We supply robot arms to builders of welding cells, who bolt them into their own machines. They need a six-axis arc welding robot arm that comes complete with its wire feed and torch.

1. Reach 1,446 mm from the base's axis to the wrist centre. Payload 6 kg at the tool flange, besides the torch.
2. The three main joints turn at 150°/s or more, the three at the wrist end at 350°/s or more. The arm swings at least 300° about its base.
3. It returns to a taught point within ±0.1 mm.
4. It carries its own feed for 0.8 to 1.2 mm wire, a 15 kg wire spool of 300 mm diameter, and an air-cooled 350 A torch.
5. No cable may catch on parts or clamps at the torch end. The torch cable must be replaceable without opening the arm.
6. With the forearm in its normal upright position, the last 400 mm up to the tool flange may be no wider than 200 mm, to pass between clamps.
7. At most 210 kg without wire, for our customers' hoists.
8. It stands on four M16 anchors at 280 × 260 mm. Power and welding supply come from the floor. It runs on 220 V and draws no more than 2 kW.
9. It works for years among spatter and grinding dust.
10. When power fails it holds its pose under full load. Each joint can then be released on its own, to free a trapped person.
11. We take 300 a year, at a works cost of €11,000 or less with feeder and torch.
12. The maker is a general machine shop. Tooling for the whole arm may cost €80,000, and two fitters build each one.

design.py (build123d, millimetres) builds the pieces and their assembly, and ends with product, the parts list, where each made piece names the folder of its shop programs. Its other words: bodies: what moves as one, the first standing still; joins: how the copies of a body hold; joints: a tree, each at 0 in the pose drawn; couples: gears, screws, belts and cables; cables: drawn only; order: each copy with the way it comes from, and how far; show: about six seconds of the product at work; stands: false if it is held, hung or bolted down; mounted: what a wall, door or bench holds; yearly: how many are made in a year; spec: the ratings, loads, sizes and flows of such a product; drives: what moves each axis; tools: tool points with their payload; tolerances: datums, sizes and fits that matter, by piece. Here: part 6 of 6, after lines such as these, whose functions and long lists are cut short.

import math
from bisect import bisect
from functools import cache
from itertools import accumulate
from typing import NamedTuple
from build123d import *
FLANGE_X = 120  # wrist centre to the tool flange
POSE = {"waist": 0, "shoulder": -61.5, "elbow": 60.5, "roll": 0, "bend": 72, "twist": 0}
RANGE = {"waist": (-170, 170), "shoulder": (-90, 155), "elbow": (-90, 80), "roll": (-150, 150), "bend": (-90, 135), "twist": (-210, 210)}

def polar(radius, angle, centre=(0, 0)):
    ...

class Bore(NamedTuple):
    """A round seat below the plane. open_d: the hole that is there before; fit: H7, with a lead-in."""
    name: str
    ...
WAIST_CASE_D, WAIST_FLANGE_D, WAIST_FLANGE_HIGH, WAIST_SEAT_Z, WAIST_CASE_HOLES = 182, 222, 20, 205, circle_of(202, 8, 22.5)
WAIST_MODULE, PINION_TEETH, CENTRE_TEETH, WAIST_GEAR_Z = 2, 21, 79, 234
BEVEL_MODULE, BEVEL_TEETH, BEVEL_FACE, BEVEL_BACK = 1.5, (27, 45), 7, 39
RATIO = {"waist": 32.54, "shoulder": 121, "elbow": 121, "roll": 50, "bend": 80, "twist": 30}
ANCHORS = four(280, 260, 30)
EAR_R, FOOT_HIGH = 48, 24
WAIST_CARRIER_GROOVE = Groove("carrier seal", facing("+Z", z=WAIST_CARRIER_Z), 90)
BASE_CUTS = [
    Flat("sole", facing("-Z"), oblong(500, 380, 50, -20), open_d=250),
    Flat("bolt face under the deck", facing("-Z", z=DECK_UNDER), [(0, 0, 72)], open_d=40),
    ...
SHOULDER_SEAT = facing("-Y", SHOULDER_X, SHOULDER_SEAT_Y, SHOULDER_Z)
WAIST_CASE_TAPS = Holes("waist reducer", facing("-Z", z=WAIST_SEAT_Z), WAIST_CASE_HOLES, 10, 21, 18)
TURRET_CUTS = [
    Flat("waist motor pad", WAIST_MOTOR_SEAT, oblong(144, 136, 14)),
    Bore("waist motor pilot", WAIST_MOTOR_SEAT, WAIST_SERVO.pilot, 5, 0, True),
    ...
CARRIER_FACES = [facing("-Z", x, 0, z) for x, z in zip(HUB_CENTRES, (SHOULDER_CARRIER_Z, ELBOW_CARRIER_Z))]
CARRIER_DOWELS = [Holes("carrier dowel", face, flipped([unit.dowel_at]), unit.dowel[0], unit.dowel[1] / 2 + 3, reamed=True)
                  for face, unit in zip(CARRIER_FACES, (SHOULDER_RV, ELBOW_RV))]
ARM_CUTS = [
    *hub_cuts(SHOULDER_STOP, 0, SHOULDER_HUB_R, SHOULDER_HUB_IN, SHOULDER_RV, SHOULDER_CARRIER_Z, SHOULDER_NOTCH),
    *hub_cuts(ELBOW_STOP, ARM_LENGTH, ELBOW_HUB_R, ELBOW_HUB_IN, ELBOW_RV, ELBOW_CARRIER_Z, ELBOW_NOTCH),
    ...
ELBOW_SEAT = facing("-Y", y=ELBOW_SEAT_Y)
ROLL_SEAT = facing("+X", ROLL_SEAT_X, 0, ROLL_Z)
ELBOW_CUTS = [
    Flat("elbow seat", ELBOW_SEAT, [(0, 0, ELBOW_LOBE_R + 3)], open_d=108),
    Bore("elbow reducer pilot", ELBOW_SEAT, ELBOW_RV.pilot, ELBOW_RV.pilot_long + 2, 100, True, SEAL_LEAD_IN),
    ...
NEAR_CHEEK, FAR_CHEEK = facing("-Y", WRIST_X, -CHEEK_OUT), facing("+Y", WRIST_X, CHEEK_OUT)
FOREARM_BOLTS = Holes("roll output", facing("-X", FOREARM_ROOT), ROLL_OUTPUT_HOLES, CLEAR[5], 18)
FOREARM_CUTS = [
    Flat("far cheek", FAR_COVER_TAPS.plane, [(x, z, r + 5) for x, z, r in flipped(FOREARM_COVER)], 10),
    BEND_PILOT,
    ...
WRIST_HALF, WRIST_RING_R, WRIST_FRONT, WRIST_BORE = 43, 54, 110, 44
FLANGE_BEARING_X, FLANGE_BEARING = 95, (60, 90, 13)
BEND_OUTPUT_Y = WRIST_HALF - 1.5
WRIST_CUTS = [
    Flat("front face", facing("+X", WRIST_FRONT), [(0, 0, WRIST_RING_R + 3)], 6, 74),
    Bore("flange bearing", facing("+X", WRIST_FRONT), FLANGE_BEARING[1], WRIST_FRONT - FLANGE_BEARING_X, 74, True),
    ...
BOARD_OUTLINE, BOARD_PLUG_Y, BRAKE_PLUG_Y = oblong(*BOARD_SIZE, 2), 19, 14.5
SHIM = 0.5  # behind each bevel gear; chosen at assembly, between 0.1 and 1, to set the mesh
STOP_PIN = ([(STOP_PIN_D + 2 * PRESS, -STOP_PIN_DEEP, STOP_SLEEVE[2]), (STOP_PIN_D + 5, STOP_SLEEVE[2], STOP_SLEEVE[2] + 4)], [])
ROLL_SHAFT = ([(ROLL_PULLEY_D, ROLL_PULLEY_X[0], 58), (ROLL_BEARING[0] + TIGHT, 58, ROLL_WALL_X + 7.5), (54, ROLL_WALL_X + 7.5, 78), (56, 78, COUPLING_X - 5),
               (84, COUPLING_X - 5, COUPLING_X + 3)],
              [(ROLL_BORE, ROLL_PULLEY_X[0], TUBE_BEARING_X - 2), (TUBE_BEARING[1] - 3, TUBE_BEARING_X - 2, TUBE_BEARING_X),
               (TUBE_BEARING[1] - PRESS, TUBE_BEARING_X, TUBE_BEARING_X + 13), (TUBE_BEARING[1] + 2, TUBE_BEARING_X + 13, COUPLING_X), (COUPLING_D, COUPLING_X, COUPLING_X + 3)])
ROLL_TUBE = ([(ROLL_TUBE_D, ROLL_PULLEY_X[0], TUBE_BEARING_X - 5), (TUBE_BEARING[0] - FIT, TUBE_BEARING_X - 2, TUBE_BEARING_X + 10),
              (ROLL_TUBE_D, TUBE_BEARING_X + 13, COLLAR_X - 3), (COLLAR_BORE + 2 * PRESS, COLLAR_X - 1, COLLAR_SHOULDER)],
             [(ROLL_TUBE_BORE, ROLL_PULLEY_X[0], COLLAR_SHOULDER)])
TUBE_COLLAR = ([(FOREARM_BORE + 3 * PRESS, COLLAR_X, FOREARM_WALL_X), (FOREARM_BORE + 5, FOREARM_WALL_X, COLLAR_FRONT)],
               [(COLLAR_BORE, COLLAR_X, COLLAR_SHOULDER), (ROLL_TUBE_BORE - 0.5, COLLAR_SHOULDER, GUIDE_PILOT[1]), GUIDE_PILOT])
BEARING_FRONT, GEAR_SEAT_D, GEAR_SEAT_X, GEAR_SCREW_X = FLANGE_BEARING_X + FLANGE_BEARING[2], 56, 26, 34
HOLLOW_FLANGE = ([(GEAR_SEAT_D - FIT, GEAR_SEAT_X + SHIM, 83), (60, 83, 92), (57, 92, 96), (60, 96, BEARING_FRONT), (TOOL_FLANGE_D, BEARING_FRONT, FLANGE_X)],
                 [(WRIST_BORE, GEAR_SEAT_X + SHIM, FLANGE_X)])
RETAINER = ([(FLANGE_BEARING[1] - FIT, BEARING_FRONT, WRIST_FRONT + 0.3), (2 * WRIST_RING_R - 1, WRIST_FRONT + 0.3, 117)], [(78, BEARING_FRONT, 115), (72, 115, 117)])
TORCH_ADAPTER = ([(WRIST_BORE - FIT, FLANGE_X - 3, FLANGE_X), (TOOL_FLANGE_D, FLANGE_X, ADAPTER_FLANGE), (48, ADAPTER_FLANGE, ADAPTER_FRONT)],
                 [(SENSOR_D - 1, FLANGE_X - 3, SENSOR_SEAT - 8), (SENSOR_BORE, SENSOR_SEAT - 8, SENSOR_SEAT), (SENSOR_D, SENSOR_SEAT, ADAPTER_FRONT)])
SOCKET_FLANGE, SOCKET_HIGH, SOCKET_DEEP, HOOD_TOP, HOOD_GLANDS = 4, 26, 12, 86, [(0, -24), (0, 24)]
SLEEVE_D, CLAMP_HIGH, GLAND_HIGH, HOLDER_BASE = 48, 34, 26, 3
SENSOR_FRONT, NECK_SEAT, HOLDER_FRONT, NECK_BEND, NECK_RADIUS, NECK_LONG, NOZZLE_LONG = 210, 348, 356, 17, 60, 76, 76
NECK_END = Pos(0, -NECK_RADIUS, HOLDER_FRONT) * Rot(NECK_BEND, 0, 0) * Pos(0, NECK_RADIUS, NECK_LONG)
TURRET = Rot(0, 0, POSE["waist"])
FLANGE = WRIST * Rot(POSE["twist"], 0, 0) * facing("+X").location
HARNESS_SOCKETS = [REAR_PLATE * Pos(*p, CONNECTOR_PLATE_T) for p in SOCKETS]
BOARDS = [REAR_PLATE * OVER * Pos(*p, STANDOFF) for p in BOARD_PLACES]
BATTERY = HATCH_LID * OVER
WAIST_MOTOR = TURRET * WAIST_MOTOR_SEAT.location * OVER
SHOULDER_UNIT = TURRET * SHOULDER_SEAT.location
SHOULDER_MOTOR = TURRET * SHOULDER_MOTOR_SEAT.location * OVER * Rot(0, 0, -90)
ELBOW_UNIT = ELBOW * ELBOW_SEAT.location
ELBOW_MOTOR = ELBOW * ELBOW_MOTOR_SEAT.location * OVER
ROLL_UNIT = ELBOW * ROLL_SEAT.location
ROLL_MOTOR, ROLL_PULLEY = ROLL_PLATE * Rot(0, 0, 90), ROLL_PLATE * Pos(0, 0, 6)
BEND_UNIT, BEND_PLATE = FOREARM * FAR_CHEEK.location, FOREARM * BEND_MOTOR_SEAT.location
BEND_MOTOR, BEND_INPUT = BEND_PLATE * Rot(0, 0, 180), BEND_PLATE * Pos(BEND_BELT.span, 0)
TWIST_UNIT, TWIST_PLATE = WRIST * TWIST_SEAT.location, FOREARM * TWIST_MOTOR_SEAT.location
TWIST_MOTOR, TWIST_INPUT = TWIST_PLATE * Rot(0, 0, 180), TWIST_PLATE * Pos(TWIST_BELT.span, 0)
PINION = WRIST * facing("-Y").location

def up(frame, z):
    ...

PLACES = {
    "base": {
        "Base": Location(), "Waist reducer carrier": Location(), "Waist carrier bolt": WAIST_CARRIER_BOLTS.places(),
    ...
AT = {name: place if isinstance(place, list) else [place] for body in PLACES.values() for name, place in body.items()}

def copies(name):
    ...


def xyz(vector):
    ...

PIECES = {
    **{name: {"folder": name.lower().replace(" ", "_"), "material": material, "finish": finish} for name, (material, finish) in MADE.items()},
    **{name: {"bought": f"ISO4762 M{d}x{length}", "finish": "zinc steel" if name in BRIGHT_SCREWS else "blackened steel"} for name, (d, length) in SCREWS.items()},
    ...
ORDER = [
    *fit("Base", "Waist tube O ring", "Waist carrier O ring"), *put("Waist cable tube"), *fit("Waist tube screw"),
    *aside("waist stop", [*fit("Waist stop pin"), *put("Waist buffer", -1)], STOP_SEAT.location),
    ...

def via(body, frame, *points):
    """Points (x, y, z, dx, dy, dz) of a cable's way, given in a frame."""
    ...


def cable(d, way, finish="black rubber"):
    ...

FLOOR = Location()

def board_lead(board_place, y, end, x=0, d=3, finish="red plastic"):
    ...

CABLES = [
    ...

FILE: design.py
    # leads of the two boards
    *[board_lead(BOARDS[0], -BOARD_PLUG_Y, via("base", BATTERY, (22 * pole, 11.5, 16, 0, 0, -1)), 1.25 * pole, 1.5, finish)
      for pole, finish in ((-1, "red plastic"), (1, "black plastic"))],
    board_lead(BOARDS[0], BOARD_PLUG_Y, via("base", FLOOR, (-208, 16, 80, 0, 1, 0)) + via("base", HARNESS_SOCKETS[0], (9, 0, -SOCKET_DEEP, 0, 0, 1))),
    board_lead(BOARDS[1], -BRAKE_PLUG_Y, via("base", FLOOR, (-210, -16, 66, 0, -1, 0)) + via("base", HARNESS_SOCKETS[1], (-9, -12, -SOCKET_DEEP, 0, 0, 1))),
    board_lead(BOARDS[1], BRAKE_PLUG_Y, via("base", FLOOR, (-210, -16, 50, 0, -1, 0)) + via("base", HARNESS_SOCKETS[1], (-9, -30, -SOCKET_DEEP, 0, 0, 1))),
    # earth wires from the power socket to the connector plate and to the base
    *[cable(3, via("base", lug, (0, 14, 2.6, 0, 1, 0), turn) + via("base", HARNESS_SOCKETS[1], (0, -36, -SOCKET_DEEP - 12, 0, 0, 1), (0, -36, -SOCKET_DEEP, 0, 0, 1)), "#9acd32 plastic")
      for lug, turn in zip(EARTHS, ((2, 32, 20, 0, 0, 1), (0, 30, 18, 0, 0.6, 1)))],
    # power and encoder cables to the cabinet
    *[cable(14, via("base", gland, (0, 0, 0, 0, 0, 1), (0, 0, GLAND_HIGH + 4, 0, 0, 1))
            + via("base", FLOOR, (-432 - 4 * k, 125 - 28 * k, 50 + 20 * (k % 2), 0, 1, -0.3), (-330, 223 - 16 * k, 8, 1, 0.2, 0))) for k, gland in enumerate(AT["Plug gland"])],
]


# ---------------------------------------------------------------- joints and drives
def hinge(name, on, moves, frame, way=1):
    joint = {"name": name, "type": "hinge", "on": on, "moves": moves, "at": xyz(frame.position), "axis": list(Plane(frame).z_dir * way)}
    return {**joint, "range": [end - POSE[name] for end in RANGE[name]]} if name in RANGE else joint


def reduced(follows, drive, ratio, fast, slow):
    return {"follows": follows, "drive": drive, "ratio": ratio, "between": [f"{fast}-1", f"{slow}-1"], "unit": True}


def drive(joint, rated, peak, speed, **more):
    return {"joint": joint, "by": [f"{joint.title()} motor-1", f"{joint.title()} rotor-1"], "rated": rated, "peak": peak, "speed": speed, "brake": True, **more}


J7 = [-0.012, 0.018]  # from 50 to 80
BEARING_SEATS = {"roll shaft bearing": J7, "wrist bearing": J7}
IN_LINE, MILLED_IN_LINE = 0.04, 0.07  # zones of a bored and of a milled seat about the pilot of their own joint
# Zone of the next joint's pilot, which sets a link's length, and of its face, which keeps the two axes square or parallel
SHORT_LINK, LONG_LINK, FOREARM_SEATS = 0.07, 0.1, 0.05


def middle(cut):
    return xyz(cut.plane.offset(-cut.depth / 2).origin)


def spot(plane, radius, angle=0):
    return xyz(plane.from_local_coords(polar(radius, angle)))


def seats(cuts, face, pilot, positions, next_face, zone=SHORT_LINK, places=(), dowels=()):
    """The fitted bores and dowel holes of a link. Datums A and B are the face and the pilot of one joint.
    From these the next joint's face and pilot are held; that pilot, the first of the positions, is datum C."""
    bores = [cut for cut in cuts if isinstance(cut, Bore) and cut.fit]
    features = [{"at": middle(cut), "d": cut.d, "size": BEARING_SEATS.get(cut.name, "H7"),
                 **({"position": positions[cut.name]} if cut.name in positions else {})} for cut in bores]
    features += [{"at": xyz(hole.places(-hole.depth / 2)[0].position), "d": hole.d, "size": "H7"} for hole in dowels]
    features += [{"at": next_face, "place": zone / 2}, *[{"at": at, "place": 0.1} for at in places]]
    pilots = [middle(cut) for name in [pilot, *positions][:2] for cut in bores if cut.name == name]
    return {"general": "ISO 2768-mK", "datums": [face, *pilots], "features": features}


def limits(*steps, places=()):
    """The fitted steps of a turned piece, each with its size's limits."""
    features = [{"at": [0, 0, (low + high) / 2], "d": d, "size": size} for (d, low, high, *_), size in steps]
    return {"general": "ISO 2768-mK", "features": features + [{"at": at, "place": 0.1} for at in places]}


def go(seconds, *angles, **more):
    return {"move": {joint: angle - POSE[joint] for joint, angle in zip(POSE, angles)}, "seconds": seconds, **more}


product = {
    "name": "Six-axis arc welding robot arm",
    "yearly": 300,
    "pieces": PIECES,
    "bodies": {body: [copy for name in names for copy in copies(name)] for body, names in PLACES.items()},
    # The ball bearings have transition fits (J7 seats, k6 journals), which their C3 clearance takes up; shoulders and keeper washers take their thrust.
    # The centre gear bearing's outer ring, on which the load stands still, is a sliding fit (H7) under the turret's shoulder.
    # The tube bearing's outer ring, which turns, is tight in the shaft (N7); its inner ring slides on the tube.
    # Grommet, edge trim and core hole plugs are rubber, pushed in by hand; the spool case's lid opens by hand and stays shut here
    "joins": [["Waist lip seal-1", "Turret-1", "press"], ["Shoulder lip seal-1", "Turret-1", "press"], ["Elbow lip seal-1", "Elbow housing-1", "press"],
              ["Flange lip seal-1", "Bearing retainer-1", "press"], ["Tube collar-1", "Forearm-1", "press"], ["Roll cable tube-1", "Tube collar-1", "press"],
              ["Tube bearing outer ring-1", "Roll shaft-1", "press"],
              ["Waist stop pin-1", "Base-1", "press"], ["Shoulder dowel-1", "Lower arm-1", "press"], ["Elbow dowel-1", "Lower arm-1", "press"],
              ["Sensor dowel-1", "Torch adapter-1", "press"], ["Guard bush-1", "Gear guard-1", "press"], ["Loom seal-1", "Turret loom clamp-1", "clamp"],
              ["Centre gear bearing inner ring-1", "Waist centre gear-1", "press"],
              ["Roll shaft bearing outer ring-1", "Elbow housing-1", "press"], ["Roll shaft bearing inner ring-1", "Roll shaft-1", "press"],
              ["Wrist bearing outer ring-1", "Forearm-1", "press"], ["Wrist bearing inner ring-1", "Twist reducer housing-1", "press"],
              ["Wrist cable grommet-1", "Elbow housing-1", "press"], ["Hood edge trim-1", "Turret-1", "press"],
              ["Spool case lid-1", "Spool case-1", "snap"], ["Flange dowel-1", "Hollow flange-1", "press"], *[[plug, "Lower arm-1", "press"] for plug in copies("Core hole plug")]],
    "joints": [
        hinge("waist", "base", "turret", up(TURRET, WAIST_SEAT_Z)),
        hinge("shoulder", "turret", "lower arm", SHOULDER_UNIT, -1),
        hinge("elbow", "lower arm", "elbow housing", ELBOW_UNIT, -1),
        hinge("roll", "elbow housing", "forearm", ROLL_UNIT),
        hinge("bend", "forearm", "wrist", PINION, -1),
        hinge("twist", "wrist", "flange", up(FLANGE, FLANGE_BEARING_X)),
        hinge("centre gear", "turret", "centre gear", up(TURRET, WAIST_GEAR_Z)),
        hinge("waist rotor", "turret", "waist rotor", WAIST_MOTOR, -1),
        hinge("shoulder rotor", "turret", "shoulder rotor", SHOULDER_MOTOR, -1),
        hinge("elbow rotor", "elbow housing", "elbow rotor", ELBOW_MOTOR, -1),
        hinge("roll input", "elbow housing", "roll input", ROLL_UNIT),
        hinge("roll rotor", "elbow housing", "roll rotor", ROLL_MOTOR, -1),
        hinge("bend input", "forearm", "bend input", BEND_UNIT),
        hinge("bend rotor", "forearm", "bend rotor", BEND_MOTOR),
        hinge("twist pinion", "wrist", "twist pinion", TWIST_UNIT),
        hinge("twist input", "wrist", "twist input", TWIST_UNIT),
        hinge("twist rotor", "forearm", "twist rotor", TWIST_MOTOR)],
    "couples": [
        reduced("centre gear", "waist", -RATIO["waist"], "Waist reducer input sleeve", "Waist reducer carrier"),
        {"follows": "waist rotor", "drive": "centre gear", "ratio": -CENTRE_TEETH / PINION_TEETH, "between": ["Waist pinion-1", "Waist centre gear-1"]},
        reduced("shoulder rotor", "shoulder", RATIO["shoulder"], "Shoulder reducer input gear", "Shoulder reducer carrier"),
        reduced("elbow rotor", "elbow", -RATIO["elbow"], "Elbow reducer input gear", "Elbow reducer carrier"),
        reduced("roll input", "roll", -RATIO["roll"], "Roll reducer input shaft", "Roll reducer output"),
        {"follows": "roll rotor", "drive": "roll input", "between": ["Roll motor pulley-1", "Roll shaft-1"], "belt": "Roll belt-1"},
        reduced("bend input", "bend", -RATIO["bend"], "Bend reducer wave generator", "Bend reducer output"),
        {"follows": "bend rotor", "drive": "bend input", "between": ["Bend motor pulley-1", "Bend input pulley-1"], "belt": "Bend belt-1"},
        {"follows": "twist pinion", "drive": "twist", "ratio": -BEVEL_TEETH[1] / BEVEL_TEETH[0], "between": ["Bevel pinion-1", "Bevel wheel-1"]},
        reduced("twist input", "twist pinion", -RATIO["twist"], "Twist reducer wave generator", "Twist reducer output"),
        # The twist belt ends on the bend axis, so its rotor also turns once with each turn of the bend
        {"follows": "twist rotor", "drive": "twist input", "between": ["Twist motor pulley-1", "Twist input pulley-1"], "belt": "Twist belt-1"}],
    "drives": [drive("waist", 390, 1170, 252), drive("shoulder", 580, 1500, 175), drive("elbow", 167, 412, 252),
               drive("roll", 33, 100, 460), drive("bend", 17, 43, 400), drive("twist", 6.4, 14, 700, **{"with": "bend"})],
    # The 6 kg are counted on top of the torch that is fitted.
    "tools": [{"on": "Hollow flange-1", "at": xyz(up(FLANGE, FLANGE_X).position), "payload_kg": 6}],
    # The cabinet (2 kVA, six servo drives, two-channel emergency stop that cuts the drives and the brake supply) is not part of the arm.
    # Rail 220 V three-phase, cabinet drives 1 to 6, power socket: a black cable with earth to each motor; rated / peak
    #   waist 5 / 15 A and shoulder 7 / 21 A on 1.5 mm2, the socket's 40 A contacts and M23 plugs of 30 A; on its 16 A contacts, elbow 4 / 12 A on 0.75 mm2
    #   and an M17 plug of 14 A, roll 2.8 / 8 A on 0.5 mm2, bend and twist 1.1 / 3.3 A on 0.34 mm2, with M12 plugs of 8 A. Each phase and brake core has one contact.
    # Rail 24 V 3 A, a cabinet relay and a hold-to-release button for each axis, power socket: brake board (a fuse and a 30 V suppressor
    #   for each brake), then two cores of each black cable.
    # Rail 5 V 1 A and serial lines, cabinet drives, encoder socket: a green cable of six cores and a screen to each encoder's 8-pole plug.
    # Rail 3.6 V 0.3 mA, battery pack: encoder battery board, then two cores of each green cable.
    # Every core ends in a crimp contact that is drawn through the glands and clicked into its socket or board plug; the boards' leads end at the sockets here
    # Welder: 350 A, 24 V 4 A for feeder motor and gas valve, and the collision sensor's break contact, by the sleeved bundle and the torch cable.
    "cables": CABLES,
    # The harness is drawn in and the reducers are greased before the covers close; hoses and torch cable come last. The steps name pieces only
    # The wrist's leads are threaded from the forearm with their couplers on, and with 3 mm of slack for the twist, before the guide tube goes in.
    # The torch cable ends in a power pin of its own diameter, so it is changed through the guide tube with all covers on.
    "order": ORDER,
    "show": [go(1.6, -35, 20, 15, 35, 45, -105), go(0.8, -25, 38, 10, 25, 35, -70), go(2.4, 25, 38, 10, -25, 35, 70, steady=True),
             go(0.8, 35, 20, 15, -35, 45, 110), go(1.6, *POSE.values())],
    "stands": False,
    "mounted": ["Base-1"],  # by four M16 anchors, which belong to the floor
    "spec": {"grams": 183000, "volts": 220, "watts": 2000,
             "flows": [{"of": "shielding gas", "bar": 0.2, "in": xyz(up(FLANGE, SENSOR_FRONT - 11).position), "out": xyz((FLANGE * NECK_END * Pos(5.2, 0, 62)).position), "bore": 1.5}]},
    "tolerances": {
        "Base": seats(BASE_CUTS, [ANCHORS[1][0] + EAR_R / 2, ANCHORS[1][1], 0], "carrier pilot", {}, spot(WAIST_CARRIER_GROOVE.plane, 70)),
        "Turret": seats(TURRET_CUTS, spot(WAIST_CASE_TAPS.plane, 101), "reducer pilot",
                        {"shoulder reducer pilot": SHORT_LINK, "centre gear bearing": IN_LINE, "waist motor pilot": MILLED_IN_LINE, "shoulder motor pilot": MILLED_IN_LINE},
                        spot(SHOULDER_SEAT, 84)),
        "Lower arm": seats(ARM_CUTS, spot(CARRIER_FACES[0], 50), "shoulder carrier pilot", {"elbow carrier pilot": LONG_LINK},
                           spot(CARRIER_FACES[1], 10), LONG_LINK, dowels=CARRIER_DOWELS),
        "Elbow housing": seats(ELBOW_CUTS, spot(ELBOW_SEAT, 66), "elbow reducer pilot",
                               {"roll reducer pilot": SHORT_LINK, "elbow motor pilot": IN_LINE, "roll shaft bearing": IN_LINE}, spot(ROLL_SEAT, 62, 90)),
        "Forearm": seats(FOREARM_CUTS, spot(FOREARM_BOLTS.plane, 44), "roll output pilot",
                         dict.fromkeys(("bend reducer pilot", "wrist bearing", "tube collar seat"), FOREARM_SEATS), spot(FAR_CHEEK, 36)),
        "Wrist body": seats(WRIST_CUTS, [20, BEND_OUTPUT_Y, 0], "bend output pilot", {"flange bearing": SHORT_LINK, "twist reducer pilot": IN_LINE},
                            [FLANGE_BEARING_X, 0, 43], places=[[0, -WRIST_HALF, 35]]),
        "Waist stop pin": limits((STOP_PIN[0][0], "js7")),
        "Roll shaft": limits((ROLL_SHAFT[0][1], "js6"), (ROLL_SHAFT[1][2], "js7"), (ROLL_SHAFT[1][4], "H7")),
        "Roll cable tube": limits((ROLL_TUBE[0][1], [-0.005, 0.011]), (ROLL_TUBE[0][3], "js7")),
        "Tube collar": limits((TUBE_COLLAR[0][0], "js7"), (TUBE_COLLAR[1][0], "H7")),
        "Hollow flange": limits((HOLLOW_FLANGE[0][3], "h6"), (HOLLOW_FLANGE[0][0], "js6"), (HOLLOW_FLANGE[1][0], "H7"),
                                places=[[25, 0, GEAR_SEAT_X + SHIM], [32, 0, BEARING_FRONT]]),
        "Bearing retainer": limits((RETAINER[0][0], "js7"), (RETAINER[1][0], "H8")),
        "Torch adapter": limits((TORCH_ADAPTER[0][0], "js7"), (TORCH_ADAPTER[1][2], "H7"))},
}
